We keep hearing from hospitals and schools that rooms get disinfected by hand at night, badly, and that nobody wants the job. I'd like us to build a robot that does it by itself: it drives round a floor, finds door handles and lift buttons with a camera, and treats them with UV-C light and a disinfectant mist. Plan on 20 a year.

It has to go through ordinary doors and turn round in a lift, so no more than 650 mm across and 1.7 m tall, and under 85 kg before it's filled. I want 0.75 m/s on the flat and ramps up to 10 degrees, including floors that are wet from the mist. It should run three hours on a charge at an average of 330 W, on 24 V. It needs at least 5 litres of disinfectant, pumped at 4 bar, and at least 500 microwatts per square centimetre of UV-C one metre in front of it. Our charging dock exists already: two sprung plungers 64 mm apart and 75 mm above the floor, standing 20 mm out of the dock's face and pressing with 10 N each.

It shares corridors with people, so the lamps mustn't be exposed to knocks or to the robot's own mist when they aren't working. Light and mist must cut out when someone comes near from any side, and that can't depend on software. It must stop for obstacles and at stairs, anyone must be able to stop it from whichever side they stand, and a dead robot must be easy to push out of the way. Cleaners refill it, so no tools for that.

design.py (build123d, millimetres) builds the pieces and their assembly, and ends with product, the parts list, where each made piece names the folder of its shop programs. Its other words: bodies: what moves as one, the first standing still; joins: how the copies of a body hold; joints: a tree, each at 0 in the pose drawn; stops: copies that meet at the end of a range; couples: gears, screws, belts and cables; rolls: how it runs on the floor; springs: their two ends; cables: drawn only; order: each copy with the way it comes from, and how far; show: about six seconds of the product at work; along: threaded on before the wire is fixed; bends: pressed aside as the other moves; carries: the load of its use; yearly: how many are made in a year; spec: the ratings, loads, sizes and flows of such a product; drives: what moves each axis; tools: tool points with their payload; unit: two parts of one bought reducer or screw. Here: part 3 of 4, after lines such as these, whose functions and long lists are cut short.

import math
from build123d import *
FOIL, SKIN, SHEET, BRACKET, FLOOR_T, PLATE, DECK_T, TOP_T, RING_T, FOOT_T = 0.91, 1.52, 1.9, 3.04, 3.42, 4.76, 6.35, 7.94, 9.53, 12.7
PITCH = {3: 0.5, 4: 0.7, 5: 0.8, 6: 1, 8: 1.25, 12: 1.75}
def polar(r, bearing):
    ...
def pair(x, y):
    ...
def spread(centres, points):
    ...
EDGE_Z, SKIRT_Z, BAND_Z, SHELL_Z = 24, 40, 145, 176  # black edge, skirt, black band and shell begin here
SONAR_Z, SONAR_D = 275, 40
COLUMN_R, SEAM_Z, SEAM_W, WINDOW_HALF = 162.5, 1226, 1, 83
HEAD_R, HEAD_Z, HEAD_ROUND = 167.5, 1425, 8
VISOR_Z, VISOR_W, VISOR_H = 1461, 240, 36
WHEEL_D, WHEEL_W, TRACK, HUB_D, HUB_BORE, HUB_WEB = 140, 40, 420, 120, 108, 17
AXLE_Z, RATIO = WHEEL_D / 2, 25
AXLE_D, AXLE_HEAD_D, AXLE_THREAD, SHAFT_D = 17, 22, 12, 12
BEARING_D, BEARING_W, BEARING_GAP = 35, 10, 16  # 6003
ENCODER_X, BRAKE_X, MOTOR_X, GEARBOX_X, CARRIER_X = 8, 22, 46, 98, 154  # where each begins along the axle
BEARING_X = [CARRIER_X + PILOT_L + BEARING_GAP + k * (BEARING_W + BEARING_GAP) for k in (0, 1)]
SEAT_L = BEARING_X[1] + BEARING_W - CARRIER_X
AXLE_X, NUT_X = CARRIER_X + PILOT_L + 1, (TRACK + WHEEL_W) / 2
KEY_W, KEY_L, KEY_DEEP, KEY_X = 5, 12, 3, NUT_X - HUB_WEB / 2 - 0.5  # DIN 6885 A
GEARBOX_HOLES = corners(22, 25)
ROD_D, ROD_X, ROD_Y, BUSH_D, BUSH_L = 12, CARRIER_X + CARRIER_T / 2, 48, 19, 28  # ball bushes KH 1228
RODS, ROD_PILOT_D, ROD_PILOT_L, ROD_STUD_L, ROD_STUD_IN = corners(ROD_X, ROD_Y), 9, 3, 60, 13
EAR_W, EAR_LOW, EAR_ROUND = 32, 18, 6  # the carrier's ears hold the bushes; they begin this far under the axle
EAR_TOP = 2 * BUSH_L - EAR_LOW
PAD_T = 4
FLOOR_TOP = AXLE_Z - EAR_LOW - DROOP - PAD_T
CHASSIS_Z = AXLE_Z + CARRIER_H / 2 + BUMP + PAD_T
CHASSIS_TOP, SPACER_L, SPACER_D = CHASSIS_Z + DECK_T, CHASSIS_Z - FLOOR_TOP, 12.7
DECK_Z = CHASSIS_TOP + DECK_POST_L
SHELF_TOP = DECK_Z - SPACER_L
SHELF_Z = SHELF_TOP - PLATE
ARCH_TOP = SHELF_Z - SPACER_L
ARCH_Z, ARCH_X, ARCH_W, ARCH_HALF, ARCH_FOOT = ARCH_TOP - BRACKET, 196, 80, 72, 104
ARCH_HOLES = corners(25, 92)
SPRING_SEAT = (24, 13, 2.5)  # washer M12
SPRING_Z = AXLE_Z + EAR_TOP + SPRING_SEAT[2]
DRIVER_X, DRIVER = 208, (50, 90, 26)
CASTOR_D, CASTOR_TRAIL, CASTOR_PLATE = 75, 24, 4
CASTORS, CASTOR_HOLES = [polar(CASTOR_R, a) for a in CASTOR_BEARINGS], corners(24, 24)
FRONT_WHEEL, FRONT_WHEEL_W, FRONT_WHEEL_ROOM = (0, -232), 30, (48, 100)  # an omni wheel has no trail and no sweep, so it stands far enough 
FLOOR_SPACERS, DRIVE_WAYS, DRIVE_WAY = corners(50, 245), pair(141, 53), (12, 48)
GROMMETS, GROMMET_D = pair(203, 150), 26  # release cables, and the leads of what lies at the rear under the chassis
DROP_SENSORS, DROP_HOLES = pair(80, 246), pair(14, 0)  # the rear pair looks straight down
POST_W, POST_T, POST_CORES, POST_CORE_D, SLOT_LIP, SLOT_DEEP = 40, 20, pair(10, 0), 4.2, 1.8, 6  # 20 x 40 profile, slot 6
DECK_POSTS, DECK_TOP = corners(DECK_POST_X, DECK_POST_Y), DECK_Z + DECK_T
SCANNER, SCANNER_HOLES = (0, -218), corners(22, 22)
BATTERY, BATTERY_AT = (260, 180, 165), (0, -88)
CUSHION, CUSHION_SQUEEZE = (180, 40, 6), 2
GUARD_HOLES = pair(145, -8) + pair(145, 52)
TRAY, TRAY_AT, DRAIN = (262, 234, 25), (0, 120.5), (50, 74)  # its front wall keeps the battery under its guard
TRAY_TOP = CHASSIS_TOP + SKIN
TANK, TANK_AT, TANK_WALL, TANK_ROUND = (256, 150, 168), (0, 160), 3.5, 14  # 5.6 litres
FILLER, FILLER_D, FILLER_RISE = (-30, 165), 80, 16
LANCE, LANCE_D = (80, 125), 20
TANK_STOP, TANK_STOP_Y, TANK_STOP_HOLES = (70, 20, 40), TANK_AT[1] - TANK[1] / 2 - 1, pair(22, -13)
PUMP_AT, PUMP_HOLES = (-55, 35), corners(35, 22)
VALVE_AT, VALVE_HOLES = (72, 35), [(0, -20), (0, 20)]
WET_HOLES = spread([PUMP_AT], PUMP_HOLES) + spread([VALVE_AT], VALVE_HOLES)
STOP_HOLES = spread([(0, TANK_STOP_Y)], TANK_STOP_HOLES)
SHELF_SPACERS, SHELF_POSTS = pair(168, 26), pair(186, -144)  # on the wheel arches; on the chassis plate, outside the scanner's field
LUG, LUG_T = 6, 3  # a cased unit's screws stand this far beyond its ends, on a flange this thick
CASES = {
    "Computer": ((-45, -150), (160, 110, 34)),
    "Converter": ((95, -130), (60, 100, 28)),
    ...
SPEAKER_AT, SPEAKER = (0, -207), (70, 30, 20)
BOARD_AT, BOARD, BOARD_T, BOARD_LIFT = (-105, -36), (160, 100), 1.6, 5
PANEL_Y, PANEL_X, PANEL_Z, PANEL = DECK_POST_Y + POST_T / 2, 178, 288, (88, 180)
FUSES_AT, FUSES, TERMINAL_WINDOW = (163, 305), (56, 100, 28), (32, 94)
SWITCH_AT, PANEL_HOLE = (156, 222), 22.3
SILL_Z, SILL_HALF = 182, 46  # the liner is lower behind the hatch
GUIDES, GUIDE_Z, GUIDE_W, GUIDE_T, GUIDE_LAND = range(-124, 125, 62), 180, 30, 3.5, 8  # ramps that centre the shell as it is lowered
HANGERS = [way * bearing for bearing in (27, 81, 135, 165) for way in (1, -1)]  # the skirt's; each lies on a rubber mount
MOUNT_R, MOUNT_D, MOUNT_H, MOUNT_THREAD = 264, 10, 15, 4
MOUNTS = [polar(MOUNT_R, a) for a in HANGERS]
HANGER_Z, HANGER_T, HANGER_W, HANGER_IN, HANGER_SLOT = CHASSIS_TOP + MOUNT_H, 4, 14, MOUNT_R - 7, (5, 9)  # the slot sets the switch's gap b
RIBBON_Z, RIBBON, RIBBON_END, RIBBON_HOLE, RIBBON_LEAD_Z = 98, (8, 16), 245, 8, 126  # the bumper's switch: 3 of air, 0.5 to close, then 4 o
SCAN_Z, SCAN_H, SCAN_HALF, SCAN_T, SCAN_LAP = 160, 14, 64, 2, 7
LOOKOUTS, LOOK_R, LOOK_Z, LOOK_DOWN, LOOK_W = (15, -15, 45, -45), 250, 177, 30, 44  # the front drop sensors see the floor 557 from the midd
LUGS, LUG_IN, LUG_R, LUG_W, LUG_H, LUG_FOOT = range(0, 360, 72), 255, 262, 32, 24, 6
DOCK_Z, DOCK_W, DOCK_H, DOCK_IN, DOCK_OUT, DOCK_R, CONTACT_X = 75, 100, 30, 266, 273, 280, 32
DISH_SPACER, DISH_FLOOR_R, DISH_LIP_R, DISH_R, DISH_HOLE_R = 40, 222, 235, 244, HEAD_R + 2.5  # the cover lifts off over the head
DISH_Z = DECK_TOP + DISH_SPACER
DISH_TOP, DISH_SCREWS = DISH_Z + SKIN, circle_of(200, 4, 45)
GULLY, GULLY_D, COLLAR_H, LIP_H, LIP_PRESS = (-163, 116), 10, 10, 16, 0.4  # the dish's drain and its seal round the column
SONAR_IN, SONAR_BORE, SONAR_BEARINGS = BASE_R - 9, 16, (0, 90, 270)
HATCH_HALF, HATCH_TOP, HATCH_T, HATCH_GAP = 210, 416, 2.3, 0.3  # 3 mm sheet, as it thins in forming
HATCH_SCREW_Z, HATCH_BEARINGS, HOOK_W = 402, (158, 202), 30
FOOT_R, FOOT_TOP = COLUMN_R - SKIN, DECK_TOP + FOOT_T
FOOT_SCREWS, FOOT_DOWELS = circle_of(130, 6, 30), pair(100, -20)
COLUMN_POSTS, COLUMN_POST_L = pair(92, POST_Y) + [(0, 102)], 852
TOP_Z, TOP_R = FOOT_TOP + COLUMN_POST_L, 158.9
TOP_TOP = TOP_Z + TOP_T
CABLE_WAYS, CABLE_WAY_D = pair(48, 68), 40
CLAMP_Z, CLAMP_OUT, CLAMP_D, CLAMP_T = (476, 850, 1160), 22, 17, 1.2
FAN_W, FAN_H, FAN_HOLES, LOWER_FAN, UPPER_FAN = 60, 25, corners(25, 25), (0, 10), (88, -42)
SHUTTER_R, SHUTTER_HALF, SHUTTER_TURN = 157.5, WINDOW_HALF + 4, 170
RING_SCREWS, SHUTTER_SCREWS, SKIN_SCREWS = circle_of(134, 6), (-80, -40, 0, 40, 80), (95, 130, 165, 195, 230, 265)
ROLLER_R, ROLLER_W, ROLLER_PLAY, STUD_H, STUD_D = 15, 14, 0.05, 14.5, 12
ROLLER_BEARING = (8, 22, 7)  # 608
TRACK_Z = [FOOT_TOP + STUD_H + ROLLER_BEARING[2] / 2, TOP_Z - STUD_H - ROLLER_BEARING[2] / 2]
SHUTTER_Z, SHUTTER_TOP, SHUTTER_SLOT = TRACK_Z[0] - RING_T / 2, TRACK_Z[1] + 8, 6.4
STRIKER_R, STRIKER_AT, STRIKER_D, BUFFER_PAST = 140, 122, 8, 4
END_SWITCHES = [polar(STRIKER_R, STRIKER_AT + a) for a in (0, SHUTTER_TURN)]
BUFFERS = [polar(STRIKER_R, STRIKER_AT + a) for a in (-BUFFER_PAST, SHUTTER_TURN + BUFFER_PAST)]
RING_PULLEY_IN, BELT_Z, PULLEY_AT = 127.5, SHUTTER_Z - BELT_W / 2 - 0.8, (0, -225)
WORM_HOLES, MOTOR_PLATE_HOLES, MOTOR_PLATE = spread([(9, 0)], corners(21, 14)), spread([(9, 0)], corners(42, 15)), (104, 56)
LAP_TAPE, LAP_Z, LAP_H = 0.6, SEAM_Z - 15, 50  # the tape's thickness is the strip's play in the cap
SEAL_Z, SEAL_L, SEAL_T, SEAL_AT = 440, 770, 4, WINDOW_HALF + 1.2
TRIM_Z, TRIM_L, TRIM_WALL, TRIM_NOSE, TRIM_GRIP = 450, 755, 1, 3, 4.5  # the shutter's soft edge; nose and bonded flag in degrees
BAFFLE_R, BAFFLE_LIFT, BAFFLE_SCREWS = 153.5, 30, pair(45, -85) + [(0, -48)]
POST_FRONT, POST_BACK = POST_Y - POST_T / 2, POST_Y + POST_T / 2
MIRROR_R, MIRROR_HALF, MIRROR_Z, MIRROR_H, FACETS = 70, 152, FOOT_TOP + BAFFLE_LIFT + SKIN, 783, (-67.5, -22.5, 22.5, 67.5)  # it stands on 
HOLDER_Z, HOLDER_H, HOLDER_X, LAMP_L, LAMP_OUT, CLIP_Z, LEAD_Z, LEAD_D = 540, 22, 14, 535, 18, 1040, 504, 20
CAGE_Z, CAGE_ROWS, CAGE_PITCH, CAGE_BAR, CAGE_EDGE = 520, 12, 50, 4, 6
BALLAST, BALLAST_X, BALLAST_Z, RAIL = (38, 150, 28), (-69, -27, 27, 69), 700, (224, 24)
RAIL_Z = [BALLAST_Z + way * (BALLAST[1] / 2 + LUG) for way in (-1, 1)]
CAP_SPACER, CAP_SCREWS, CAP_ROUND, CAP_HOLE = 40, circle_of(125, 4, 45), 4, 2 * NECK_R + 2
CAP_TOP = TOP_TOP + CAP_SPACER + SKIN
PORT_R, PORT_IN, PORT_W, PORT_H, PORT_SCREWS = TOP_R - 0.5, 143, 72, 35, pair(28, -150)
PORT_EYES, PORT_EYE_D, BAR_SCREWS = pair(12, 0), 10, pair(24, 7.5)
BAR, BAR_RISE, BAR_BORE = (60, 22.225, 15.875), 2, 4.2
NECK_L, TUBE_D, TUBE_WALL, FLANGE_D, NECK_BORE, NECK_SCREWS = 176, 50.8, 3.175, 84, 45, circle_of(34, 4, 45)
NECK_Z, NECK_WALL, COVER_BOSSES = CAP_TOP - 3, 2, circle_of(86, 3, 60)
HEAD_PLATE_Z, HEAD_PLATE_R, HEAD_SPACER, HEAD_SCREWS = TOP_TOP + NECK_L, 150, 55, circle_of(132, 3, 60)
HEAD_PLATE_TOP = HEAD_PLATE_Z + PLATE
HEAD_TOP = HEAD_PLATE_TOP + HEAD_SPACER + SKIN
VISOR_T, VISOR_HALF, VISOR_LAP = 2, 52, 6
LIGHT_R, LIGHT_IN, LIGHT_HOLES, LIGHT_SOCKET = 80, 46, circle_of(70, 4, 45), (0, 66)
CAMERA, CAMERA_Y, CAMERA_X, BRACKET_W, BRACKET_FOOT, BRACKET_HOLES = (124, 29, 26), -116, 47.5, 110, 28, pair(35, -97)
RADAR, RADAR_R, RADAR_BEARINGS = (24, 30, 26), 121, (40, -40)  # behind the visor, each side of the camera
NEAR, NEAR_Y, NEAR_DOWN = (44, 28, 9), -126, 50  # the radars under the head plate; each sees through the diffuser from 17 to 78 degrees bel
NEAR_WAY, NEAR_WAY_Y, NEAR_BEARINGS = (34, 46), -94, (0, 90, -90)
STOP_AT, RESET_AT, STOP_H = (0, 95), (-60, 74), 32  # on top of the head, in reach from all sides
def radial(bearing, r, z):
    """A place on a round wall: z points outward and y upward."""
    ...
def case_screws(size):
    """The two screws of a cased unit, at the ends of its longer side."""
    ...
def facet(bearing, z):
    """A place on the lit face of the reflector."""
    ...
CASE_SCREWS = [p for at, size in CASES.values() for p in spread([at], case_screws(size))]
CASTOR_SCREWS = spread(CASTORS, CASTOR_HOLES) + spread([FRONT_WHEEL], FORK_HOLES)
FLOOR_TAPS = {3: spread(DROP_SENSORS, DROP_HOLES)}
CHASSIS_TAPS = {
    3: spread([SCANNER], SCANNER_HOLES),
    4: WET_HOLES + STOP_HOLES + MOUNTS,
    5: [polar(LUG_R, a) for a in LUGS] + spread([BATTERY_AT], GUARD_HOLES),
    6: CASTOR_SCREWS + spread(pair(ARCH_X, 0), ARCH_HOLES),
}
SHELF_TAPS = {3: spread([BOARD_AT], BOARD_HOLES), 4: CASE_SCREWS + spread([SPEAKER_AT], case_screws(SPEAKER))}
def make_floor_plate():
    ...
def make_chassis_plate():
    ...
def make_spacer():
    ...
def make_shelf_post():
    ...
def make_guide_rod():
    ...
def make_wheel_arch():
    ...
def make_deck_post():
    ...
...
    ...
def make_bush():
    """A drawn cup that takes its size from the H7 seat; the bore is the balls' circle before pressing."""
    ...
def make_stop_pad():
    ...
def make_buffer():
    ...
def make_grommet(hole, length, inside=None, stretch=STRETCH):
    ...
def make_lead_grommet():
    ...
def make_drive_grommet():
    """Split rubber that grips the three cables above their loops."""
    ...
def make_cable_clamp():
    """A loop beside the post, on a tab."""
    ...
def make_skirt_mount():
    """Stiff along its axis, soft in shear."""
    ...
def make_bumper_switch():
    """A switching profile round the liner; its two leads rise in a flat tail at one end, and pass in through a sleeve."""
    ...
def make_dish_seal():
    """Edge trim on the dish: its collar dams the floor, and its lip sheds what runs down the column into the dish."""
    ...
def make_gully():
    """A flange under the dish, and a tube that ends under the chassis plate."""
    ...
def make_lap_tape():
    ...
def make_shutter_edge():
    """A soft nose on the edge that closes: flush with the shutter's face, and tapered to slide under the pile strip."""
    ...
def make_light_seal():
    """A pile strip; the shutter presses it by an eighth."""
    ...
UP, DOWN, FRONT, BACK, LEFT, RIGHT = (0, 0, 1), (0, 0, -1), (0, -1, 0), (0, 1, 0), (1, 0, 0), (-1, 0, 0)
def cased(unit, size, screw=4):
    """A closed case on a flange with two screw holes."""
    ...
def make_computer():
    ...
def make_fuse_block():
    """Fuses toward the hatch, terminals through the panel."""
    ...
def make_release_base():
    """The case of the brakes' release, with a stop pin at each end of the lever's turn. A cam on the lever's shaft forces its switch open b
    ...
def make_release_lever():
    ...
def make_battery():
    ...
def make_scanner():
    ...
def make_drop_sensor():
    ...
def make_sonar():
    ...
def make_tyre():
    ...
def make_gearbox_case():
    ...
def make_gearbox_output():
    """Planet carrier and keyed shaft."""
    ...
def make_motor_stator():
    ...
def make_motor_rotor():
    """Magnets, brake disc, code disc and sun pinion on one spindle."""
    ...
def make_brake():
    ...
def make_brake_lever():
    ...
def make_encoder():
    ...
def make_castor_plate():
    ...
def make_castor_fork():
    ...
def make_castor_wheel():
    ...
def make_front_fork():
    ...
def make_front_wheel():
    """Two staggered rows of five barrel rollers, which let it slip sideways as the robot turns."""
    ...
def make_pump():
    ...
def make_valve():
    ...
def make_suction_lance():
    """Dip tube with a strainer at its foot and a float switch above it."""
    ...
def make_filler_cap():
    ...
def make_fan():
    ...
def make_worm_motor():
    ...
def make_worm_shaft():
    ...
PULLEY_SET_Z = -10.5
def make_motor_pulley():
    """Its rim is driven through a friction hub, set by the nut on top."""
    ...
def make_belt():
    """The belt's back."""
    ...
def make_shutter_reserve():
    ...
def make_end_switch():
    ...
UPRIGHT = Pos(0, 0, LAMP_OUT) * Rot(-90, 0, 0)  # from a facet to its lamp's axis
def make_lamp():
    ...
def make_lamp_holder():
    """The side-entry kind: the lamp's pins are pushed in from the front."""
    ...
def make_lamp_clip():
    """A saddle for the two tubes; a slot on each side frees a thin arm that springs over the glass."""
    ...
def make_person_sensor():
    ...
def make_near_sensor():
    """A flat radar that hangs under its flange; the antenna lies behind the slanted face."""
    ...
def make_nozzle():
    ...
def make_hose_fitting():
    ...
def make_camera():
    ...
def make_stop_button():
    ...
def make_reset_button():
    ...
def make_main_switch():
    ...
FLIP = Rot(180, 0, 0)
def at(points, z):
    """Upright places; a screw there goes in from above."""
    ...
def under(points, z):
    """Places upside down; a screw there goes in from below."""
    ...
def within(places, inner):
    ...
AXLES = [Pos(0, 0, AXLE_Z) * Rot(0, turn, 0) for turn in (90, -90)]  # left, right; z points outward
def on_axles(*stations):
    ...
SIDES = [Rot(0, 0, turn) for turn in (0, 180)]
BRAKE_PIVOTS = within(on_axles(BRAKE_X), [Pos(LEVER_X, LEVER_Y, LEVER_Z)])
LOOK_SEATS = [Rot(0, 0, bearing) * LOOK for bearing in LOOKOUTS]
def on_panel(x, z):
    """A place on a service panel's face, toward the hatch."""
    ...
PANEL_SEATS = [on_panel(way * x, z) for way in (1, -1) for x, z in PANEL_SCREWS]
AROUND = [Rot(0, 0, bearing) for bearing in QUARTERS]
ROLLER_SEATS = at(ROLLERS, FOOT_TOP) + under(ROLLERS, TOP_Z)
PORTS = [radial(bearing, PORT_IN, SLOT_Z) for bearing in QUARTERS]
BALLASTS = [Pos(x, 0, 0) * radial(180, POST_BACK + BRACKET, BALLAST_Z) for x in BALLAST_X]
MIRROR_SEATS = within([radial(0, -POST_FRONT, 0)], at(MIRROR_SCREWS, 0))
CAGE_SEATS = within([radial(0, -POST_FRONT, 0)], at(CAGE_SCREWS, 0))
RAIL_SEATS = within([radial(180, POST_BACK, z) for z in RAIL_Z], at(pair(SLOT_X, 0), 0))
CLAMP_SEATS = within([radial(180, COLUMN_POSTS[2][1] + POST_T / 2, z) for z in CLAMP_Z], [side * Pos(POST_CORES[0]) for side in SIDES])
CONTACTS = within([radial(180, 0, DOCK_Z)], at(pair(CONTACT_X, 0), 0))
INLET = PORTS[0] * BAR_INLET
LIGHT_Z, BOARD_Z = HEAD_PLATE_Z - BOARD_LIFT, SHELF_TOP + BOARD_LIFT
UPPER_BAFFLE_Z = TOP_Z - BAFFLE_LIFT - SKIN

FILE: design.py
# Units with plugs
PLACES = {
    **{name: at([middle], SHELF_TOP) for name, (middle, _) in CASES.items()},
    "Battery": at([BATTERY_AT], CHASSIS_TOP),
    "Fuse block": [on_panel(*FUSES_AT)],
    "Release base": [on_panel(-FUSES_AT[0], FUSES_AT[1])],
    "Motor driver": [Pos(x, 0, ARCH_TOP) * side for (x, _), side in zip(pair(DRIVER_X, 0), SIDES[::-1])],
    "Motor stator": on_axles(MOTOR_X),
    "Brake": on_axles(BRAKE_X),
    "Encoder": on_axles(ENCODER_X),
    "Scanner": at([SCANNER], CHASSIS_TOP),
    "Speaker": [Pos(*SPEAKER_AT, SHELF_Z) * Rot(0, 180, 0)],
    "Drop sensor": at(DROP_SENSORS, FLOOR_TOP) + LOOK_SEATS,
    "Sonar": [radial(bearing, SONAR_IN - 2, SONAR_Z) for bearing in SONAR_BEARINGS] + [radial(180, DOCK_IN, DOCK_Z)],
    "Pump": at([PUMP_AT], TRAY_TOP),
    "Valve": at([VALVE_AT], TRAY_TOP),
    "Suction lance": at([LANCE], TRAY_TOP + TANK[2]),
    "Fan": [Pos(*LOWER_FAN, DECK_Z - FAN_H) * Rot(0, 0, 90), Pos(*UPPER_FAN, TOP_TOP) * Rot(0, 0, 90)],
    "Worm motor": at([PULLEY_AT], DECK_TOP),
    "Stop button": at([STOP_AT], HEAD_TOP),
    "Main switch": [on_panel(*SWITCH_AT)],
    "Reset button": at([RESET_AT], HEAD_TOP),
    "Ballast": BALLASTS,
    "Lamp holder": [facet(bearing, HOLDER_Z) for bearing in FACETS],
    "End switch": at(END_SWITCHES, TOP_TOP),
    "Person sensor": PORTS[1:],
    "Front sensor": [Rot(0, 0, bearing) * Pos(0, -RADAR_R, HEAD_PLATE_TOP) for bearing in RADAR_BEARINGS],
    "Near sensor": [Rot(0, 0, bearing) * Pos(0, NEAR_Y, HEAD_PLATE_Z) * Rot(0, 180, 0) for bearing in NEAR_BEARINGS],
    "Camera": [radial(0, -CAMERA_Y, VISOR_Z)],
}

if __name__ == "__main__":
    assembly = Compound(children=[
        # Chassis
        Pos(0, 0, FLOOR_TOP - FLOOR_T) * make_floor_plate(),  # Floor plate-1
        Pos(0, 0, CHASSIS_Z) * make_chassis_plate(),  # Chassis plate-1
        *[p * make_spacer() for p in at(FLOOR_SPACERS, FLOOR_TOP) + at(SHELF_SPACERS, ARCH_TOP)],  # Spacer
        *[p * make_guide_rod() for p in at(RODS, FLOOR_TOP)],  # Guide rod
        *[p * sleeve(12, 6.4, 1.6) for p in under(RODS, FLOOR_TOP - FLOOR_T)],  # Rod washer
        *[p * make_button_screw(6, 12) for p in under(RODS, FLOOR_TOP - FLOOR_T - 1.6)],  # Rod screw
        *[p * make_button_screw(6, 16) for p in under(FLOOR_SPACERS, FLOOR_TOP - FLOOR_T)],  # Floor screw
        *[p * make_cap_screw(6, 16) for p in at(FLOOR_SPACERS, CHASSIS_TOP)],  # Chassis screw
        *[p * make_stop_pad() for p in at(pair(ROD_X, 0), CHASSIS_Z)],  # Stop pad
        *[p * sleeve(20, ROD_D + 0.5, PAD_T) for p in at(RODS, FLOOR_TOP)],  # Stop ring
        *[p * sleeve(*SPRING_SEAT) for p in at(RODS, AXLE_Z + EAR_TOP)],  # Spring washer
        *[p * make_wheel_spring() for p in at(RODS, SPRING_Z)],  # Wheel spring
        *[p * Pos(ARCH_X, 0, CHASSIS_TOP) * make_wheel_arch() for p in SIDES],  # Wheel arch
        *[p * make_cap_screw(6, 10) for p in at(spread(pair(ARCH_X, 0), ARCH_HOLES), CHASSIS_TOP + BRACKET)],  # Arch screw
        *[p * make_rod_stud() for p in at(RODS, ARCH_Z - ROD_STUD_IN + ROD_STUD_L)],  # Rod stud
        *[p * make_nut(6, 10, 5.2, 1.8) for p in at(RODS, ARCH_TOP)],  # Rod nut
        *[p * make_castor_plate() for p in at(CASTORS, CHASSIS_Z)],  # Castor plate
        *[p * make_castor_fork() for p in at(CASTORS, CHASSIS_Z)],  # Castor fork
        *[p * Pos(0, CASTOR_TRAIL) * Rot(0, 90, 0) * make_castor_wheel() for p in at(CASTORS, CASTOR_D / 2)],  # Castor wheel
        Pos(*FRONT_WHEEL, CHASSIS_Z) * make_front_fork(),  # Front fork-1
        Pos(*FRONT_WHEEL, CASTOR_D / 2) * Rot(0, 90, 0) * make_front_wheel(),  # Front wheel-1
        *[p * make_cap_screw(6, 10) for p in under(CASTOR_SCREWS, CHASSIS_Z - CASTOR_PLATE)],  # Castor screw
        *[p * make_deck_post() for p in at(DECK_POSTS, CHASSIS_TOP)],  # Deck post
        *[p * make_cap_screw(5, 16) for p in under(spread(DECK_POSTS, POST_CORES), CHASSIS_Z)],  # Post screw
        Pos(0, 0, DECK_Z) * make_deck(),  # Deck-1
        *[p * make_cap_screw(5, 20) for p in at(spread(DECK_POSTS, POST_CORES), DECK_TOP)],  # Deck screw
        # Wheel drives
        *[p * on_axles(CARRIER_X)[0] * make_carrier() for p in SIDES],  # Carrier
        *[p * make_bush() for p in at(RODS, AXLE_Z + EAR_TOP - BUSH_L) + at(RODS, AXLE_Z - EAR_LOW)],  # Bush
        *[p * make_axle() for p in on_axles(AXLE_X)],  # Axle
        *[p * sleeve(22.8, AXLE_D, BEARING_W) for p in on_axles(*BEARING_X)],  # Axle bearing inner
        *[p * sleeve(BEARING_D, 23.3, BEARING_W) for p in on_axles(*BEARING_X)],  # Axle bearing outer
        *[p * make_outer_sleeve() for p in on_axles(*[x - BEARING_GAP for x in BEARING_X])],  # Outer sleeve
        *[p * make_inner_sleeve() for p in on_axles(BEARING_X[1] - BEARING_GAP)],  # Inner sleeve
        *[p * make_wheel_sleeve() for p in on_axles(CARRIER_X + SEAT_L)],  # Wheel sleeve
        *[p * Pos(AXLE_D / 2 - KEY_DEEP, 0) * make_key() for p in on_axles(KEY_X)],  # Wheel key
        *[p * make_hub() for p in on_axles(NUT_X - WHEEL_W)],  # Hub
        *[p * make_tyre() for p in on_axles(NUT_X - WHEEL_W)],  # Tyre
        *[p * sleeve(24, 13, 2.5) for p in on_axles(NUT_X)],  # Wheel washer
        *[p * make_nut(AXLE_THREAD, 18, 10.8, 3.6) for p in on_axles(NUT_X + 2.5)],  # Wheel nut
        *[p * make_gearbox_case() for p in on_axles(GEARBOX_X)],  # Gearbox case
        *[p * make_gearbox_output() for p in on_axles(GEARBOX_X)],  # Gearbox output
        *[p * make_motor_stator() for p in PLACES["Motor stator"]],  # Motor stator
        *[p * make_motor_rotor() for p in on_axles(MOTOR_X)],  # Motor rotor
        *[p * make_brake() for p in PLACES["Brake"]],  # Brake
        *[p * make_brake_lever() for p in BRAKE_PIVOTS],  # Brake lever
        *[p * make_encoder() for p in PLACES["Encoder"]],  # Encoder
        *[p * make_cap_screw(4, 16) for p in within(AXLES, under(GEARBOX_HOLES, CARRIER_X - 8))],  # Gearbox screw
        *[p * cased("Motor driver", DRIVER, 3) for p in PLACES["Motor driver"]],  # Motor driver
        *[p * make_cap_screw(3, 6) for p in within(PLACES["Motor driver"], at(case_screws(DRIVER), LUG_T))],  # Driver screw
        # Sensors and supply in the base
        *[p * make_drop_sensor() for p in PLACES["Drop sensor"]],  # Drop sensor
        *[p * make_cap_screw(3, 6) for p in at(FLOOR_TAPS[3], FLOOR_TOP + 2)],  # Drop sensor screw
        *[Rot(0, 0, bearing) * make_lookout() for bearing in LOOKOUTS],  # Lookout
        *[p * make_tapping_screw(2.9, 9.5) for p in within(LOOK_SEATS, at(DROP_HOLES, 2))],  # Lookout screw
        PLACES["Scanner"][0] * make_scanner(),  # Scanner-1
        *[p * make_cap_screw(3, 25) for p in at(CHASSIS_TAPS[3], CHASSIS_TOP + 20)],  # Scanner screw
        PLACES["Battery"][0] * make_battery(),  # Battery-1
        Pos(*BATTERY_AT, CHASSIS_TOP + BATTERY[2] - CUSHION_SQUEEZE) * make_cushion(),  # Cushion-1
        Pos(*BATTERY_AT, CHASSIS_TOP) * make_battery_guard(),  # Battery guard-1
        *[p * make_cap_screw(5, 8) for p in at(spread([BATTERY_AT], GUARD_HOLES), CHASSIS_TOP + SHEET)],  # Guard screw
        # Tank and pump
        Pos(*TRAY_AT, CHASSIS_TOP) * make_drip_tray(),  # Drip tray-1
        Pos(*TANK_AT, TRAY_TOP) * make_tank(),  # Tank-1
        Pos(0, TANK_STOP_Y, TRAY_TOP) * make_tank_stop(),  # Tank stop-1
        *[p * make_cap_screw(4, 8) for p in at(STOP_HOLES, TRAY_TOP + SKIN)],  # Tank stop screw
        PLACES["Suction lance"][0] * make_suction_lance(),  # Suction lance-1
        PLACES["Suction lance"][0] * make_grommet(LANCE_D, 8, 8, 1.1),  # Lance bung-1
        Pos(*FILLER, TRAY_TOP + FILLER_H) * make_filler_cap(),  # Filler cap-1
        PLACES["Pump"][0] * make_pump(),  # Pump-1
        PLACES["Valve"][0] * make_valve(),  # Valve-1
        *[p * make_cap_screw(4, 10) for p in at(WET_HOLES, TRAY_TOP + 3.8)],  # Pump screw
        # Shelf
        *[p * make_shelf_post() for p in at(SHELF_POSTS, CHASSIS_TOP)],  # Shelf post
        Pos(0, 0, SHELF_Z) * make_shelf(),  # Shelf-1
        *[p * make_cap_screw(6, 16) for p in under(SHELF_SPACERS, ARCH_Z) + under(SHELF_POSTS, CHASSIS_Z) + at(SHELF_SPACERS + SHELF_POSTS, SHELF_TOP)],  # Shelf screw
        PLACES["Computer"][0] * make_computer(),  # Computer-1
        PLACES["Column socket"][0] * cased("Column socket", CASES["Column socket"][1]),  # Column socket-1
        PLACES["Converter"][0] * cased("Converter", CASES["Converter"][1]),  # Converter-1
        PLACES["Contactor"][0] * cased("Contactor", CASES["Contactor"][1]),  # Contactor-1
        PLACES["Lamp relay"][0] * cased("Lamp relay", CASES["Lamp relay"][1]),  # Lamp relay-1
        PLACES["Safety relay"][0] * cased("Safety relay", CASES["Safety relay"][1]),  # Safety relay-1
        PLACES["Tilt sensor"][0] * cased("Tilt sensor", CASES["Tilt sensor"][1]),  # Tilt sensor-1

        *[p * make_cap_screw(4, 8) for p in at(CASE_SCREWS, SHELF_TOP + LUG_T)],  # Case screw
        PLACES["Speaker"][0] * cased("Speaker", SPEAKER),  # Speaker-1
        *[p * make_cap_screw(4, 8) for p in within(PLACES["Speaker"], at(case_screws(SPEAKER), LUG_T))],  # Speaker screw
        Pos(*BOARD_AT, BOARD_Z) * make_output_board(),  # Output board-1
        Pos(*BOARD_AT, BOARD_Z + BOARD_T) * make_shutter_reserve(),  # Shutter reserve-1
        *[p * sleeve(6, 3.2, BOARD_LIFT) for p in at(SHELF_TAPS[3], SHELF_TOP) + at(LIGHT_HOLES, LIGHT_Z)],  # Board spacer
        *[p * make_cap_screw(3, 12) for p in at(SHELF_TAPS[3], BOARD_Z + BOARD_T) + under(LIGHT_HOLES, LIGHT_Z - BOARD_T)],  # Board screw
        *[p * make_fan() for p in PLACES["Fan"]],  # Fan
        *[p * make_cap_screw(4, 30) for p in under(spread([LOWER_FAN], FAN_HOLES), DECK_Z - FAN_H) + at(spread([UPPER_FAN], FAN_HOLES), TOP_TOP + FAN_H)],  # Fan screw
        # Service panels
        *[p * make_service_panel() for p in (radial(0, -PANEL_Y - BRACKET, 0), radial(180, PANEL_Y, 0))],  # Service panel
        *[p * make_button_screw(4, 8) for p in PANEL_SEATS],  # Panel screw
        PLACES["Fuse block"][0] * make_fuse_block(),  # Fuse block-1
        PLACES["Main switch"][0] * make_main_switch(),  # Main switch-1
        PLACES["Release base"][0] * make_release_base(),  # Release base-1
        PLACES["Release base"][0] * make_release_lever(),  # Release lever-1
        *[p * make_cap_screw(4, 6) for p in within(PLACES["Fuse block"] + PLACES["Release base"], at(case_screws(FUSES), LUG_T))],  # Fuse block screw
        # Covers of the base
        Pos(0, 0, EDGE_Z) * make_liner(),  # Liner-1
        *[Rot(0, 0, bearing) * Pos(0, 0, GUIDE_Z) * make_shell_guide() for bearing in GUIDES],  # Shell guide
        Pos(0, 0, RIBBON_Z) * make_bumper_switch(),  # Bumper switch-1
        Pos(0, 0, SCAN_Z - SCAN_H / 2 - SCAN_LAP) * make_scanner_window(),  # Scanner window-1
        Pos(0, 0, SKIRT_Z) * make_skirt(),  # Skirt-1
        *[p * make_skirt_mount() for p in at(MOUNTS, CHASSIS_TOP)],  # Skirt mount
        *[Rot(0, 0, bearing) * Pos(0, 0, HANGER_Z) * make_skirt_hanger() for bearing in HANGERS],  # Skirt hanger
        *[p * sleeve(9, 4.3, 0.8) for p in at(MOUNTS, HANGER_Z + HANGER_T)],  # Hanger washer
        *[p * make_cap_screw(4, 8) for p in at(MOUNTS, HANGER_Z + HANGER_T + 0.8)],  # Hanger screw
        *[Rot(0, 0, bearing) * Pos(0, 0, CHASSIS_TOP) * make_liner_lug() for bearing in LUGS],  # Liner lug
        *[p * sleeve(10, 5.3, 1) for p in at([polar(LUG_R, a) for a in LUGS], CHASSIS_TOP + LUG_FOOT)],  # Lug washer
        *[p * make_cap_screw(5, 12) for p in at([polar(LUG_R, a) for a in LUGS], CHASSIS_TOP + LUG_FOOT + 1)],  # Lug screw
        Pos(0, 0, DOCK_Z) * Rot(0, 0, 180) * make_contact_block(),  # Contact block-1
        *[p * Pos(0, 0, DOCK_OUT) * make_charge_contact() for p in CONTACTS],  # Charge contact
        *[p * Pos(0, 0, DOCK_IN) * FLIP * sleeve(12, 6.4, 1.6) for p in CONTACTS],  # Contact washer
        *[p * Pos(0, 0, DOCK_IN - 1.6) * FLIP * make_nut(6, 10, 5.2, 1.8) for p in CONTACTS],  # Contact nut
        Pos(0, 0, SHELL_Z) * make_shell(),  # Shell-1
        *[Rot(0, 0, bearing) * Pos(0, 0, SHELL_Z) * make_sonar_seat() for bearing in SONAR_BEARINGS],  # Sonar seat
        *[p * make_sonar() for p in PLACES["Sonar"]],  # Sonar
        Pos(0, 0, DISH_Z) * make_dish(),  # Dish-1
        *[p * make_hex_spacer(DISH_SPACER) for p in at(DISH_SCREWS, DECK_TOP)],  # Dish spacer
        *[p * make_button_screw(4, 8) for p in at(DISH_SCREWS, DISH_TOP)],  # Dish screw
        Pos(0, 0, DISH_Z) * make_dish_seal(),  # Dish seal-1
        Pos(*GULLY, DISH_Z) * make_gully(),  # Gully-1
        Pos(0, 0, SHELL_Z) * make_hatch(),  # Hatch-1
        *[Rot(0, 0, bearing) * Pos(0, 0, SILL_Z) * make_hatch_hook() for bearing in HATCH_BEARINGS],  # Hatch hook
        *[p * Pos(0, 0, -SKIN) * FLIP * make_clinch_nut() for p in HATCH_SEATS],  # Hatch nut
        *[p * Pos(0, 0, HATCH_GAP + HATCH_T) * make_thumb_screw() for p in HATCH_SEATS],  # Hatch screw
        # Column frame
        Pos(0, 0, DECK_TOP) * make_column_foot(),  # Column foot-1
        *[p * make_dowel(6, 16) for p in at(FOOT_DOWELS, DECK_TOP - 5)],  # Foot dowel
        *[p * sleeve(16, 8.4, 1.6) for p in under(FOOT_SCREWS, DECK_Z)],  # Foot washer
        *[p * make_cap_screw(8, 20) for p in under(FOOT_SCREWS, DECK_Z - 1.6)],  # Foot screw
        *[p * make_column_post() for p in at(COLUMN_POSTS, FOOT_TOP)],  # Column post
        *[p * make_cap_screw(5, 25) for p in under(spread(COLUMN_POSTS, POST_CORES), DECK_TOP)],  # Lower post screw
        Pos(0, 0, TOP_Z) * make_top_plate(),  # Top plate-1
        *[p * make_cap_screw(5, 20) for p in at(spread(COLUMN_POSTS, POST_CORES), TOP_TOP)],  # Upper post screw
        *[p * make_hex_spacer(BAFFLE_LIFT) for p in at(BAFFLE_SCREWS, FOOT_TOP) + under(BAFFLE_SCREWS, TOP_Z)],  # Baffle spacer
        *[Pos(0, 0, z) * make_baffle() for z in (FOOT_TOP + BAFFLE_LIFT, UPPER_BAFFLE_Z)],  # Baffle
        *[p * make_button_screw(4, 8) for p in at(BAFFLE_SCREWS, FOOT_TOP + BAFFLE_LIFT + SKIN) + under(BAFFLE_SCREWS, UPPER_BAFFLE_Z)],  # Baffle screw
        Pos(0, 0, DECK_TOP) * make_rear_skin(),  # Rear skin-1
        Pos(0, 0, LAP_Z) * make_lap_tape(),  # Lap tape-1
        Pos(0, 0, LAP_Z) * make_lap_strip(),  # Lap strip-1
        *[Rot(0, 0, way * SEAL_AT) * Pos(0, 0, SEAL_Z) * make_light_seal() for way in (1, -1)],  # Light seal
        *[Pos(0, 0, DECK_TOP) * p * Pos(0, 0, SKIN) * make_button_screw(4, 8) for p in SKIN_SEATS],  # Skin screw
        # Shutter
        *[p * make_roller_stud() for p in ROLLER_SEATS],  # Roller stud
        *[p * Pos(0, 0, STUD_H) * sleeve(12.5, ROLLER_BEARING[0], ROLLER_BEARING[2]) for p in ROLLER_SEATS],  # Roller bearing inner
        *[p * Pos(0, 0, STUD_H) * sleeve(ROLLER_BEARING[1], 13, ROLLER_BEARING[2]) for p in ROLLER_SEATS],  # Roller bearing outer
        *[p * Pos(0, 0, STUD_H + ROLLER_BEARING[2] / 2) * make_roller() for p in ROLLER_SEATS],  # Roller
        *[p * Pos(0, 0, STUD_H + ROLLER_BEARING[2]) * sleeve(10, 5.3, 1) for p in ROLLER_SEATS],  # Roller washer
        *[p * Pos(0, 0, STUD_H + ROLLER_BEARING[2] + 1) * make_cap_screw(5, 30) for p in ROLLER_SEATS],  # Roller screw
        *[Pos(0, 0, z - RING_T / 2) * make_shutter_ring() for z in TRACK_Z],  # Shutter ring
        Pos(0, 0, SHUTTER_Z - RING_T) * make_ring_pulley(),  # Ring pulley-1
        *[p * make_button_screw(4, 16) for p in at(RING_SCREWS, SHUTTER_Z + RING_T)],  # Ring screw
        Pos(0, 0, SHUTTER_Z) * make_shutter(),  # Shutter-1
        Pos(0, 0, TRIM_Z) * make_shutter_edge(),  # Shutter edge-1
        *[radial(a, SHUTTER_R, z) * make_low_screw() for z in TRACK_Z for a in SHUTTER_SCREWS],  # Shutter screw
        Pos(*polar(STRIKER_R, STRIKER_AT), TRACK_Z[1] - RING_T / 2) * make_dowel(STRIKER_D, 20),  # Striker-1
        *[p * make_buffer() for p in under(BUFFERS, TOP_Z)],  # Buffer
        *[p * make_end_switch() for p in PLACES["End switch"]],  # End switch
        *[p * make_nut(8, 13, 4) for p in PLACES["End switch"]],  # End switch nut
        Pos(*PULLEY_AT, DECK_TOP) * make_motor_plate(),  # Motor plate-1
        PLACES["Worm motor"][0] * make_worm_motor(),  # Worm motor-1
        PLACES["Worm motor"][0] * make_worm_shaft(),  # Worm shaft-1
        *[p * make_button_screw(4, 8) for p in at(spread([PULLEY_AT], WORM_HOLES + MOTOR_PLATE_HOLES), DECK_TOP + BRACKET)],  # Worm motor screw
        Pos(*PULLEY_AT, BELT_Z) * make_motor_pulley(),  # Motor pulley-1
        Pos(*PULLEY_AT, BELT_Z + PULLEY_SET_Z) * Rot(0, 90, 0) * Pos(0, 0, 11.5) * make_set_screw(),  # Pulley screw-1
        Pos(0, 0, BELT_Z) * make_belt(),  # Belt-1
        # Lamps
        Pos(0, 0, MIRROR_Z) * make_reflector(),  # Reflector-1
        *[p * Pos(0, 0, -SLOT_LIP) * make_slot_nut() for p in MIRROR_SEATS + RAIL_SEATS + CLAMP_SEATS + CAGE_SEATS + within(PANEL_SEATS, [Pos(0, 0, -BRACKET)])],  # Slot nut
        *[p * Pos(0, 0, FOIL) * make_button_screw(4, 6) for p in MIRROR_SEATS],  # Reflector screw
        *[p * make_lamp_holder() for p in PLACES["Lamp holder"]],  # Lamp holder
        *[facet(a, CLIP_Z) * make_lamp_clip() for a in FACETS],  # Lamp clip
        *[facet(a, z) * p * make_button_screw(3, 8) for a in FACETS for z in (HOLDER_Z + HOLDER_H / 2, CLIP_Z) for p in under(pair(HOLDER_X, 0), -FOIL)],  # Holder screw
        *[facet(a, HOLDER_Z + HOLDER_H) * UPRIGHT * make_lamp() for a in FACETS],  # UV lamp
        Pos(0, POST_FRONT - FOIL, CAGE_Z) * make_lamp_guard(),  # Lamp guard-1
        *[p * Pos(0, 0, FOIL + SKIN) * sleeve(9, 4.3, 0.8) for p in CAGE_SEATS],  # Lamp guard washer
        *[p * Pos(0, 0, FOIL + SKIN + 0.8) * make_button_screw(4, 8) for p in CAGE_SEATS],  # Lamp guard screw
        *[radial(180, POST_BACK, z) * make_ballast_rail() for z in RAIL_Z],  # Ballast rail
        *[p * Pos(0, 0, BRACKET) * make_button_screw(4, 8) for p in RAIL_SEATS],  # Rail screw
        *[p * cased("Ballast", BALLAST, 3) for p in BALLASTS],  # Ballast
        *[p * make_cap_screw(3, 6) for p in within(BALLASTS, at(case_screws(BALLAST), LUG_T))],  # Ballast screw
        # Cable ways
        *[p * make_grommet(GROMMET_D, DECK_T) for p in at(GROMMETS, CHASSIS_TOP)],  # Chassis grommet
        *[p * make_grommet(CABLE_WAY_D, TOP_T) for p in at(CABLE_WAYS, FOOT_TOP) + under(CABLE_WAYS, TOP_Z)],  # Column grommet
        *[p * make_drive_grommet() for p in at(DRIVE_WAYS, CHASSIS_TOP)],  # Drive grommet
        *[facet(a, LEAD_Z) * make_lead_grommet() for a in FACETS],  # Lead grommet
        *[p * make_cable_clamp() for p in CLAMP_SEATS],  # Cable clamp
        *[p * Pos(0, 0, CLAMP_T) * make_button_screw(4, 6) for p in CLAMP_SEATS],  # Clamp screw
        # Cap and nozzles
        *[p * Pos(0, 0, TOP_TOP) * make_slot_port() for p in AROUND],  # Slot port
        *[p * make_tapping_screw(3.5, 19) for p in within(AROUND, under(PORT_SCREWS, TOP_Z))],  # Port screw
        PORTS[0] * make_nozzle_bar(),  # Nozzle bar-1
        *[p * make_nozzle() for p in within(PORTS[:1], at(PORT_EYES, 0))],  # Nozzle
        INLET * make_hose_fitting(),  # Hose fitting-1
        *[p * make_tapping_screw(2.9, 25) for p in within(PORTS[:1], under(BAR_SCREWS, -BAR[2]))],  # Bar screw
        *[p * make_person_sensor() for p in PLACES["Person sensor"]],  # Person sensor
        *[p * make_tapping_screw(2.9, 19) for p in within(PORTS[1:], under(BAR_SCREWS, -10))],  # Sensor screw
        *[p * make_hex_spacer(CAP_SPACER) for p in at(CAP_SCREWS, TOP_TOP)],  # Cap spacer
        Pos(0, 0, SEAM_Z) * make_cap(),  # Cap-1
        *[p * make_button_screw(4, 8) for p in at(CAP_SCREWS, CAP_TOP)],  # Cap screw
        # Neck and head
        *[p * make_neck_flange() for p in (Pos(0, 0, TOP_TOP), Pos(0, 0, HEAD_PLATE_Z - TOP_T))],  # Neck flange
        Pos(0, 0, TOP_TOP + TOP_T) * make_neck_tube(),  # Neck tube-1
        *[p * make_cap_screw(5, 16) for p in under(NECK_SCREWS, TOP_Z)],  # Lower neck screw
        *[p * make_cap_screw(5, 12) for p in at(NECK_SCREWS, HEAD_PLATE_TOP)],  # Upper neck screw
        Pos(0, 0, NECK_Z) * make_neck_cover(),  # Neck cover-1
        Pos(0, 0, HEAD_Z) * make_diffuser(),  # Diffuser-1
        Pos(0, 0, HEAD_PLATE_Z) * make_head_plate(),  # Head plate-1
        *[p * make_tapping_screw(3.5, 16) for p in at(COVER_BOSSES, HEAD_PLATE_TOP)],  # Cover screw
        Pos(0, 0, LIGHT_Z) * Rot(0, 180, 0) * make_light_board(),  # Light board-1
        Pos(0, CAMERA_Y, HEAD_PLATE_TOP) * make_camera_bracket(),  # Camera bracket-1
        *[p * make_button_screw(4, 6) for p in at(BRACKET_HOLES, HEAD_PLATE_TOP + SHEET)],  # Bracket screw
        PLACES["Camera"][0] * make_camera(),  # Camera-1
        *[p * make_button_screw(4, 8) for p in within(PLACES["Camera"], under(pair(CAMERA_X, 0), -SHEET))],  # Camera screw
        *[p * cased("Front sensor", RADAR, 3) for p in PLACES["Front sensor"]],  # Front sensor
        *[p * make_cap_screw(3, 8) for p in within(PLACES["Front sensor"], at(case_screws(RADAR), LUG_T))],  # Front sensor screw
        *[p * make_near_sensor() for p in PLACES["Near sensor"]],  # Near sensor
        *[p * make_cap_screw(3, 8) for p in within(PLACES["Near sensor"], at(case_screws(NEAR), LUG_T))],  # Near sensor screw
        *[p * make_hex_spacer(HEAD_SPACER) for p in at(HEAD_SCREWS, HEAD_PLATE_TOP)],  # Head spacer
        Pos(0, 0, HEAD_Z) * make_head_shell(),  # Head shell-1
        Pos(0, 0, VISOR_Z - VISOR_H / 2 - VISOR_LAP) * make_visor(),  # Visor-1
        *[p * make_button_screw(4, 8) for p in at(HEAD_SCREWS, HEAD_TOP)],  # Head screw
        PLACES["Stop button"][0] * make_stop_button(),  # Stop button-1
        PLACES["Reset button"][0] * make_reset_button(),  # Reset button-1
        *[p * FLIP * make_nut(22, 27, 4) for p in (PLACES["Stop button"][0] * Pos(0, 0, -SKIN), PLACES["Main switch"][0] * Pos(0, 0, -BRACKET), PLACES["Reset button"][0] * Pos(0, 0, -SKIN))],  # Panel nut
    ])


# ---------------------------------------------------------------- the product

def some(name, *numbers):
    return [f"{name}-{k}" for k in numbers]


def every(name, count, first=1):
    return some(name, *range(first, first + count))


def made(name, material, finish, **more):
    return {name: {"folder": name.lower().replace(" ", "_"), "material": material, "finish": finish, **more}}


def standard(size, *names):
    return {name: {"bought": size} for name in names}


def bought(name, what, material, finish, grams, threads=()):
    return {name: {"bought": what, "material": material, "finish": finish, "grams": grams, **({"threads": list(threads)} if threads else {})}}


def thread(male, d, z0, z1, points=((0, 0),), pitch=None):
    return [{"male": male, "d": d, "pitch": pitch or PITCH[d], "from": [x, y, z0], "to": [x, y, z1]} for x, y in points]


def hex_spacer(name, length):
    return bought(name, f"hex spacer M4 x {length}, male and female", "steel", "zinc steel", round(0.3 * length), thread(True, 4, 0, -6) + thread(False, 4, length, length - 10))


STEEL, ALLOY, FORMING = "mild steel S235", "aluminium 6061-T6", "aluminium 5052-H32"
SILVER, BLACK = "#c6c8cd paint", "#101012 paint"
GEARMOTOR = "brushless motor 24 V 100 W 3000 rpm with planetary gearbox 25:1, spring brake 0.25 N m with release lever, and 1024-line encoder"
RELEASE_UNIT = "brake release lever for two Bowden cables, with a detent at each end and two positive-break contacts 24 V that open in its first 10 degrees"
WORM_MOTOR = "worm gear motor 24 V 15 W 50 rpm 1.2 N m, self-locking"
LANCE_UNIT = "suction lance with strainer, level switch and self-sealing quick coupling, in a rubber bung"
CASTOR = "swivel castor 75 mm, polyurethane wheel, 60 kg"
OMNI_WHEEL = "double-row omni wheel 75 mm in a rigid plate fork, polyurethane rollers, 50 kg"

PIECES = {
    **made("Floor plate", STEEL, BLACK), **made("Chassis plate", STEEL, BLACK), **made("Wheel arch", STEEL, BLACK), **made("Motor plate", STEEL, "zinc steel"),
    **made("Ballast rail", STEEL, "zinc steel"), **made("Spacer", ALLOY, "aluminium"), **made("Guide rod", "bearing steel 100Cr6", "steel"),
    **made("Deck post", "aluminium 6063-T6", "black anodised aluminium"), **made("Column post", "aluminium 6063-T6", "aluminium"),
    **made("Deck", ALLOY, "aluminium"), **made("Shelf", ALLOY, "aluminium"), **made("Battery guard", FORMING, BLACK), **made("Cushion", "foam", "black rubber"),
    **made("Drip tray", "stainless steel 304", "stainless steel"), **made("Tank stop", "stainless steel 304", "stainless steel"),
    **made("Tank", "HDPE", "white plastic"),
    **made("Carrier", ALLOY, "aluminium"), **made("Axle", "alloy steel 42CrMo4", "blackened steel"), **made("Hub", ALLOY, "aluminium"),
    **made("Outer sleeve", ALLOY, "aluminium"), **made("Inner sleeve", "stainless steel 303", "stainless steel"), **made("Wheel sleeve", "stainless steel 303", "stainless steel"),
    **made("Wheel spring", "spring steel", "blackened steel"),
    **made("Liner", FORMING, BLACK), **made("Scanner window", "acrylic", "#08080a plastic"), **made("Skirt", FORMING, SILVER), **made("Liner lug", "PA12", "black plastic"), **made("Contact block", "PA12", "black plastic"),
    **made("Charge contact", "brass C360", "nickel"), **made("Shell", FORMING, SILVER), **made("Sonar seat", "PA12", SILVER), **made("Dish", FORMING, "#26272b paint"),
    **made("Column foot", ALLOY, "aluminium"), **made("Top plate", ALLOY, "aluminium"), **made("Shutter ring", ALLOY, "aluminium"), **made("Ring pulley", ALLOY, "aluminium"),
    **made("Roller", "acetal (POM)", "black plastic"), **made("Roller stud", "stainless steel 303", "stainless steel"),
    **made("Shutter", FORMING, SILVER), **made("Rear skin", FORMING, SILVER), **made("Lap strip", FORMING, BLACK), **made("Baffle", FORMING, BLACK),
    **made("Reflector", "aluminium 1050-H14", "polished aluminium"),
    **made("Cap", FORMING, SILVER), **made("Slot port", "PA12", "black plastic"), **made("Nozzle bar", "stainless steel 316", "stainless steel"),
    **made("Neck tube", ALLOY, "aluminium"), **made("Neck flange", ALLOY, "aluminium"), **made("Neck cover", "PA12", "#f8faff plastic"),
    **made("Diffuser", "acrylic", "#bcd8ff plastic"), **made("Head plate", ALLOY, "aluminium"), **made("Head shell", FORMING, SILVER), **made("Visor", "acrylic", "#0b0c14 plastic"),
    **made("Camera bracket", FORMING, BLACK), **made("Light board", "FR4", "white"), **made("Output board", "FR4", "green"),
    **made("Shelf post", ALLOY, "aluminium"), **made("Service panel", ALLOY, "aluminium"), **made("Lookout", "PA12", "black plastic"),
    **made("Hatch", "ABS", SILVER), **made("Hatch hook", "PA12", "black plastic"), **made("Lamp guard", FORMING, "aluminium"),
    **made("Skirt hanger", "PA12", "black plastic"), **made("Shell guide", "PA12", "black plastic"),

    # Screws in metal threads are set with medium threadlocker
    **standard("ISO4762 M3x6", "Drop sensor screw", "Driver screw", "Ballast screw"), **standard("ISO4762 M3x12", "Board screw"), **standard("ISO4762 M3x25", "Scanner screw"),
    **standard("ISO4762 M3x8", "Front sensor screw", "Near sensor screw"), **standard("ISO4762 M4x6", "Fuse block screw"),
    **standard("ISO4762 M4x8", "Case screw", "Speaker screw", "Tank stop screw", "Hanger screw"), **standard("ISO4762 M4x10", "Pump screw"),
    **standard("ISO4762 M4x16", "Gearbox screw"), **standard("ISO4762 M4x30", "Fan screw"),
    **standard("ISO4762 M5x8", "Guard screw"), **standard("ISO4762 M5x12", "Lug screw", "Upper neck screw"),
    **standard("ISO4762 M5x16", "Post screw", "Lower neck screw"), **standard("ISO4762 M5x20", "Deck screw", "Upper post screw"),
    **standard("ISO4762 M5x25", "Lower post screw"), **standard("ISO4762 M5x30", "Roller screw"),
    **standard("ISO4762 M6x10", "Arch screw", "Castor screw"), **standard("ISO4762 M6x16", "Chassis screw", "Shelf screw"),
    **standard("ISO4762 M8x20", "Foot screw"), **standard("ISO7380 M3x8", "Holder screw"),
    **standard("ISO7380 M4x6", "Reflector screw", "Bracket screw", "Clamp screw"), **standard("ISO7380 M4x16", "Ring screw"),
    **standard("ISO7380 M4x8", "Dish screw", "Baffle screw", "Skin screw", "Worm motor screw", "Rail screw", "Cap screw", "Camera screw", "Head screw", "Panel screw", "Lamp guard screw"),
    **standard("ISO7380 M6x12", "Rod screw"), **standard("ISO7380 M6x16", "Floor screw"), **standard("ROD M6x60", "Rod stud"), **standard("CLINCH M4", "Hatch nut"), **standard("ISO4026 M4x8", "Pulley screw"),
    **standard("TAPPING 3.5x19", "Port screw"), **standard("TAPPING 3.5x16", "Cover screw"), **standard("TAPPING 2.9x25", "Bar screw"), **standard("TAPPING 2.9x19", "Sensor screw"),
    **standard("TAPPING 2.9x9.5", "Lookout screw"),
    **standard("ISO7040 M12", "Wheel nut"), **standard("ISO7040 M6", "Contact nut", "Rod nut"), **standard("ISO4035 M8x1", "End switch nut"),
    **standard("ISO7089 M12", "Wheel washer", "Spring washer"), **standard("ISO7089 M8", "Foot washer"), **standard("ISO7089 M6", "Contact washer", "Rod washer"),
    **standard("ISO7089 M5", "Roller washer", "Lug washer"), **standard("ISO7089 M4", "Lamp guard washer", "Hanger washer"),
    **standard("ISO2338 6x16", "Foot dowel"), **standard("ISO2338 8x20", "Striker"), **standard("FOOT 12x4", "Stop pad"),
    **standard("BEARING 6003", "Axle bearing inner", "Axle bearing outer"), **standard("BEARING 608", "Roller bearing inner", "Roller bearing outer"),
    **hex_spacer("Dish spacer", DISH_SPACER), **hex_spacer("Baffle spacer", BAFFLE_LIFT), **hex_spacer("Cap spacer", CAP_SPACER), **hex_spacer("Head spacer", HEAD_SPACER),
    **bought("Board spacer", "spacer sleeve 6 x 3.2 x 5", "PA6", "white plastic", 0.2),
    **bought("Slot nut", "T-slot nut M4 with spring ball, for slot 6", "steel", "zinc steel", 2.5, thread(False, 4, 0, -3.4)),
    **bought("Shutter screw", "ultra-low head socket screw M3 x 8", "stainless steel", "stainless steel", 0.5, thread(True, 3, 0, -8)),
    **bought("Hatch screw", "captive knurled thumb screw M4 x 9", "stainless steel", "stainless steel", 9, thread(True, 4, 0, -9)),
    **bought("Panel nut", "panel nut M22 x 1", "PA6", "black plastic", 2, thread(False, 22, 0, 4, pitch=1)),
    **bought("Wheel key", "parallel key DIN 6885 A 5 x 5 x 12", "steel", "steel", 2),
    **bought("Bush", "sealed linear ball bush KH 1228 PP, 12 x 19 x 28", "steel", "steel", 19),
    **bought("Stop ring", "rubber buffer washer 20 x 12.5 x 4", "rubber", "black rubber", 1),
    **bought("Skirt mount", "cylindrical rubber mount 10 x 15, 45 Shore A, M4 stud and M4 insert, 2 N/mm in shear", "rubber NR", "black rubber", 3,
             thread(True, 4, 0, -6) + thread(False, 4, MOUNT_H, MOUNT_H - MOUNT_THREAD)),
    **bought("Lap tape", "acrylic foam bonding tape 14 x 0.6", "foam", "grey plastic", 4),
    **bought("Dish seal", "edge trim with collar and wiper lip for 1.5 sheet, joined to a ring", "rubber EPDM", "black rubber", 95),
    **bought("Shutter edge", "edge profile with a soft tapered nose and a self-adhesive flag 12 x 1, for 1.5 sheet", "silicone", "#b8babf rubber", 23),
    **bought("Gully", "flanged drain with 10 x 8 tube", "PVC", "black plastic", 14),
    **bought("Buffer", "rubber buffer 10 x 10 with M4 stud", "rubber", "black rubber", 3, thread(True, 4, 0, -6)),
    **bought("Light seal", "self-adhesive pile sealing strip 6 x 4", "felt", "#8a8c90 felt", 6),
    **bought("Chassis grommet", "rubber cable grommet for a 26 mm hole", "rubber EPDM", "black rubber", 2),
    **bought("Column grommet", "rubber cable grommet for a 40 mm hole", "rubber EPDM", "black rubber", 5),
    **bought("Lead grommet", "rubber cable grommet for a 20 mm hole", "rubber EPDM", "black rubber", 1.5),
    **bought("Drive grommet", "split rubber cable entry 12 x 48 for three cables", "rubber EPDM", "black rubber", 9),
    **bought("Cable clamp", "loop clamp for a 17 mm bundle", "PA6", "black plastic", 1.5),
    **bought("Tyre", "press-on tyre 140 x 35 for a 120 channel rim, non-marking rubber of 65 Shore A, grooved and siped for wet floors", "rubber", "#2b2b2b rubber", 175),
    **bought("Gearbox case", GEARMOTOR, "steel", "blackened steel", 480), **bought("Gearbox output", GEARMOTOR, "steel", "steel", 300),
    **bought("Motor stator", GEARMOTOR, "steel", "black paint", 680), **bought("Motor rotor", GEARMOTOR, "steel", "steel", 240),
    **bought("Brake", GEARMOTOR, "steel", "zinc steel", 280), **bought("Brake lever", GEARMOTOR, "steel", "zinc steel", 8), **bought("Encoder", GEARMOTOR, "PC", "black plastic", 30),
    **bought("Release base", RELEASE_UNIT, "PA6-GF30", "black plastic", 110), **bought("Release lever", RELEASE_UNIT, "PA6-GF30", "#c8201a plastic", 12),
    **bought("Castor plate", CASTOR, "steel", "zinc steel", 190), **bought("Castor fork", CASTOR, "steel", "zinc steel", 200), **bought("Castor wheel", CASTOR, "PA6", "#2b2b2b plastic", 120),
    **bought("Front fork", OMNI_WHEEL, "steel", "blackened steel", 260), **bought("Front wheel", OMNI_WHEEL, "PA6", "#2b2b2b plastic", 130),
    **bought("Worm motor", WORM_MOTOR, "steel", "zinc steel", 330, thread(False, 4, 0, -8, WORM_HOLES)), **bought("Worm shaft", WORM_MOTOR, "steel", "steel", 40),
    **bought("Motor pulley", "toothed pulley HTD 5M, 36 teeth, bore 8, on a slip hub set to 0.8 N m", "aluminium", "aluminium", 125, [{"male": False, "d": 4, "pitch": 0.7, "from": [12, 0, PULLEY_SET_Z], "to": [4, 0, PULLEY_SET_Z]}]),
    **bought("Belt", "toothed belt HTD 1050-5M-9", "rubber", "black rubber", 38),
    **bought("Battery", "lithium iron phosphate battery 25.6 V 50 Ah with protection board, thermistor and switched charging port", "ABS", "#18181a plastic", 12000),
    **bought("Computer", "fanless computer with graphics processor, inertial unit and radio, 19 V 40 W", "aluminium", "dark grey paint", 1100),
    **bought("Converter", "DC converter 24 V to 19 V and 12 V, 100 W", "aluminium", "aluminium", 300),
    **bought("Fuse block", "panel fuse block 32 V with 40 A main fuse, six blade fuses in two banks, minus bar and rear terminals", "PA6", "black plastic", 240),
    **bought("Contactor", "DC contactor 24 V 50 A with mirror contact", "PA6", "#3a3a3c plastic", 200),
    **bought("Lamp relay", "power relay 24 V 30 A with force-guided mirror contact", "PA6", "black plastic", 60),
    **bought("Safety relay", "configurable two-channel safety relay 24 V 5 W, 20 inputs, two encoder inputs for safe speed and direction, 6 safe outputs of 2 A, status port", "PC", "#e8c21a plastic", 290),
    **bought("Tilt sensor", "two-axis tilt switch 24 V, two break contacts that open beyond 3 degrees", "PBT-GF30", "black plastic", 35),
    **bought("Reset button", "flush push button 22 mm, 24 V, one make contact", "PC", "#2050b0 plastic", 25, thread(True, 22, 0, -14, pitch=1)),
    **bought("Column socket", "keyed modular connector, 40 poles with 16 A and USB inserts: socket and plug", "PC", "grey plastic", 150),
    **bought("Bumper switch", "four-wire switching profile 16 x 8, 24 V, closes at 0.5, overtravel 4, self-adhesive, 1730 long", "PVC", "black plastic", 150),
    **bought("Motor driver", "brushless servo driver 24 V, 10 A rated, 20 A peak, CAN, two-channel safe torque off, encoder output", "aluminium", "black paint", 220),
    **bought("Speaker", "boxed loudspeaker 4 ohm 3 W", "ABS", "black plastic", 50),
    **bought("Shutter reserve", "capacitor bank 0.45 F 29.7 V, eleven 5 F cells in series with balancing", "aluminium", "black plastic", 35),
    **bought("Scanner", "laser scanner 12 V 3 W, 10 m, with two switching outputs for its stop field", "PC", "black plastic", 130),
    **bought("Drop sensor", "time-of-flight drop sensor 24 V, 0.8 m, 10 ms, with a contact that is closed while the floor is in its window", "ABS", "black plastic", 8),
    **bought("Sonar", "ultrasonic distance sensor 5 V, 16 mm, RS-485", "ABS", "#9a9ca0 plastic", 14),
    **bought("Person sensor", "twin infrared person sensor 24 V, 100 degrees, 6 m, two break contacts", "ABS", "black plastic", 14),
    **bought("Front sensor", "radar person sensor 24 GHz, 24 V, 100 degrees, 8 m, two break contacts", "ABS", "black plastic", 22),
    **bought("Near sensor", "radar presence sensor 24 GHz, 24 V, 100 degrees, antenna slanted 50 degrees down, 4 m, two break contacts", "ABS", "white plastic", 14),
    **bought("Camera", "colour and depth camera, USB 5 V 3 W", "aluminium", "dark grey paint", 115, thread(False, 4, 0, 7, pair(CAMERA_X, 0))),

    **bought("End switch", "inductive proximity switch M8 x 1, 24 V, range 2 mm", "stainless steel", "stainless steel", 12, thread(True, 8, -TOP_T - 1.8, 22, pitch=1)),
    **bought("Stop button", "emergency stop button 22 mm, two break contacts", "PC", "#c8201a plastic", 45, thread(True, 22, 0, -14, pitch=1)),
    **bought("Main switch", "rotary battery switch 22 mm, 32 V 50 A", "PC", "black plastic", 50, thread(True, 22, 0, -14, pitch=1)),
    **bought("Fan", "fan 60 x 25, 24 V 2 W", "PBT-GF30", "black plastic", 60),
    **bought("Pump", "diaphragm pump 24 V 20 W, 4 bar, with bypass valve", "PP", "#303236 plastic", 420),
    **bought("Valve", "solenoid valve 24 V 5 W, normally shut", "PP", "#2a4f8f plastic", 140),
    **bought("Suction lance", LANCE_UNIT, "PP", "grey plastic", 40), **bought("Lance bung", LANCE_UNIT, "rubber EPDM", "black rubber", 4),
    **bought("Filler cap", "vented push-on cap 80 mm", "rubber EPDM", "black rubber", 35),
    **bought("Nozzle", "non-drip misting nozzle M6 with sealing ring, 0.12 l/min at 4 bar", "PP", "black plastic", 2, thread(True, 6, 0, -4)),
    **bought("Hose fitting", "push-in fitting M6 with sealing ring, for 4 x 2.5 tube", "stainless steel 316", "stainless steel", 7, thread(True, 6, 0, -4)),
    **bought("UV lamp", "UV-C twin tube lamp 55 W, 2G11, 535 long", "glass", "#cfd6ff plastic", 105),
    **bought("Lamp holder", "side-entry lamp holder 2G11", "PPS-GF40", "#b8a888 plastic", 25, thread(False, 3, 0, 8.5, pair(HOLDER_X, HOLDER_H / 2))),
    **bought("Lamp clip", "spring clip for 2G11 twin tubes", "PPS-GF40", "#b8a888 plastic", 6, thread(False, 3, 0, 8.5, pair(HOLDER_X, 0))),
    **bought("Ballast", "electronic ballast 24 V DC for one 55 W lamp", "aluminium", "aluminium", 190),
}

# What moves as one. Copies on the left side are numbered first.
HANDS = {1: "left", 2: "right"}
BODIES = {"frame": ["Floor plate-1"]}
for n, hand in HANDS.items():
    both = (2 * n - 1, 2 * n)
    BODIES[f"{hand} carrier"] = [*(f"{name}-{n}" for name in ("Carrier", "Gearbox case", "Motor stator", "Brake", "Encoder")), *some("Bush", n, n + 2, n + 4, n + 6),
                                 *some("Axle bearing outer", *both), *some("Outer sleeve", *both), *every("Gearbox screw", 4, 4 * n - 3), *some("Spring washer", n, n + 2)]
    BODIES[f"{hand} brake lever"] = [f"Brake lever-{n}"]
    BODIES[f"{hand} wheel"] = [*(f"{name}-{n}" for name in ("Axle", "Inner sleeve", "Wheel sleeve", "Wheel key", "Hub", "Tyre", "Wheel washer", "Wheel nut", "Gearbox output")),
                               *some("Axle bearing inner", *both)]
    BODIES[f"{hand} rotor"] = [f"Motor rotor-{n}"]
for n in range(1, 5):
    BODIES[f"castor fork {n}"], BODIES[f"castor wheel {n}"] = [f"Castor fork-{n}"], [f"Castor wheel-{n}"]
for n in range(1, 7):
    BODIES[f"roller {n}"] = [f"Roller-{n}", f"Roller bearing outer-{n}"]
BODIES["shutter"] = ["Shutter-1", "Shutter edge-1", "Ring pulley-1", "Striker-1", *every("Shutter ring", 2), *every("Ring screw", 6), *every("Shutter screw", 10)]
BODIES["motor pulley"] = ["Worm shaft-1", "Motor pulley-1", "Pulley screw-1"]
BODIES["brake release"] = ["Release lever-1"]
BODIES["front wheel"] = ["Front wheel-1"]


def hinge(name, on, point, axis, **more):
    return {"name": name, "type": "hinge", "on": on, "moves": name, "at": list(point), "axis": list(axis), **more}


JOINTS = [hinge("shutter", "frame", (0, 0, TRACK_Z[0]), UP, range=[0, SHUTTER_TURN]), hinge("motor pulley", "frame", (*PULLEY_AT, DECK_TOP), UP)]
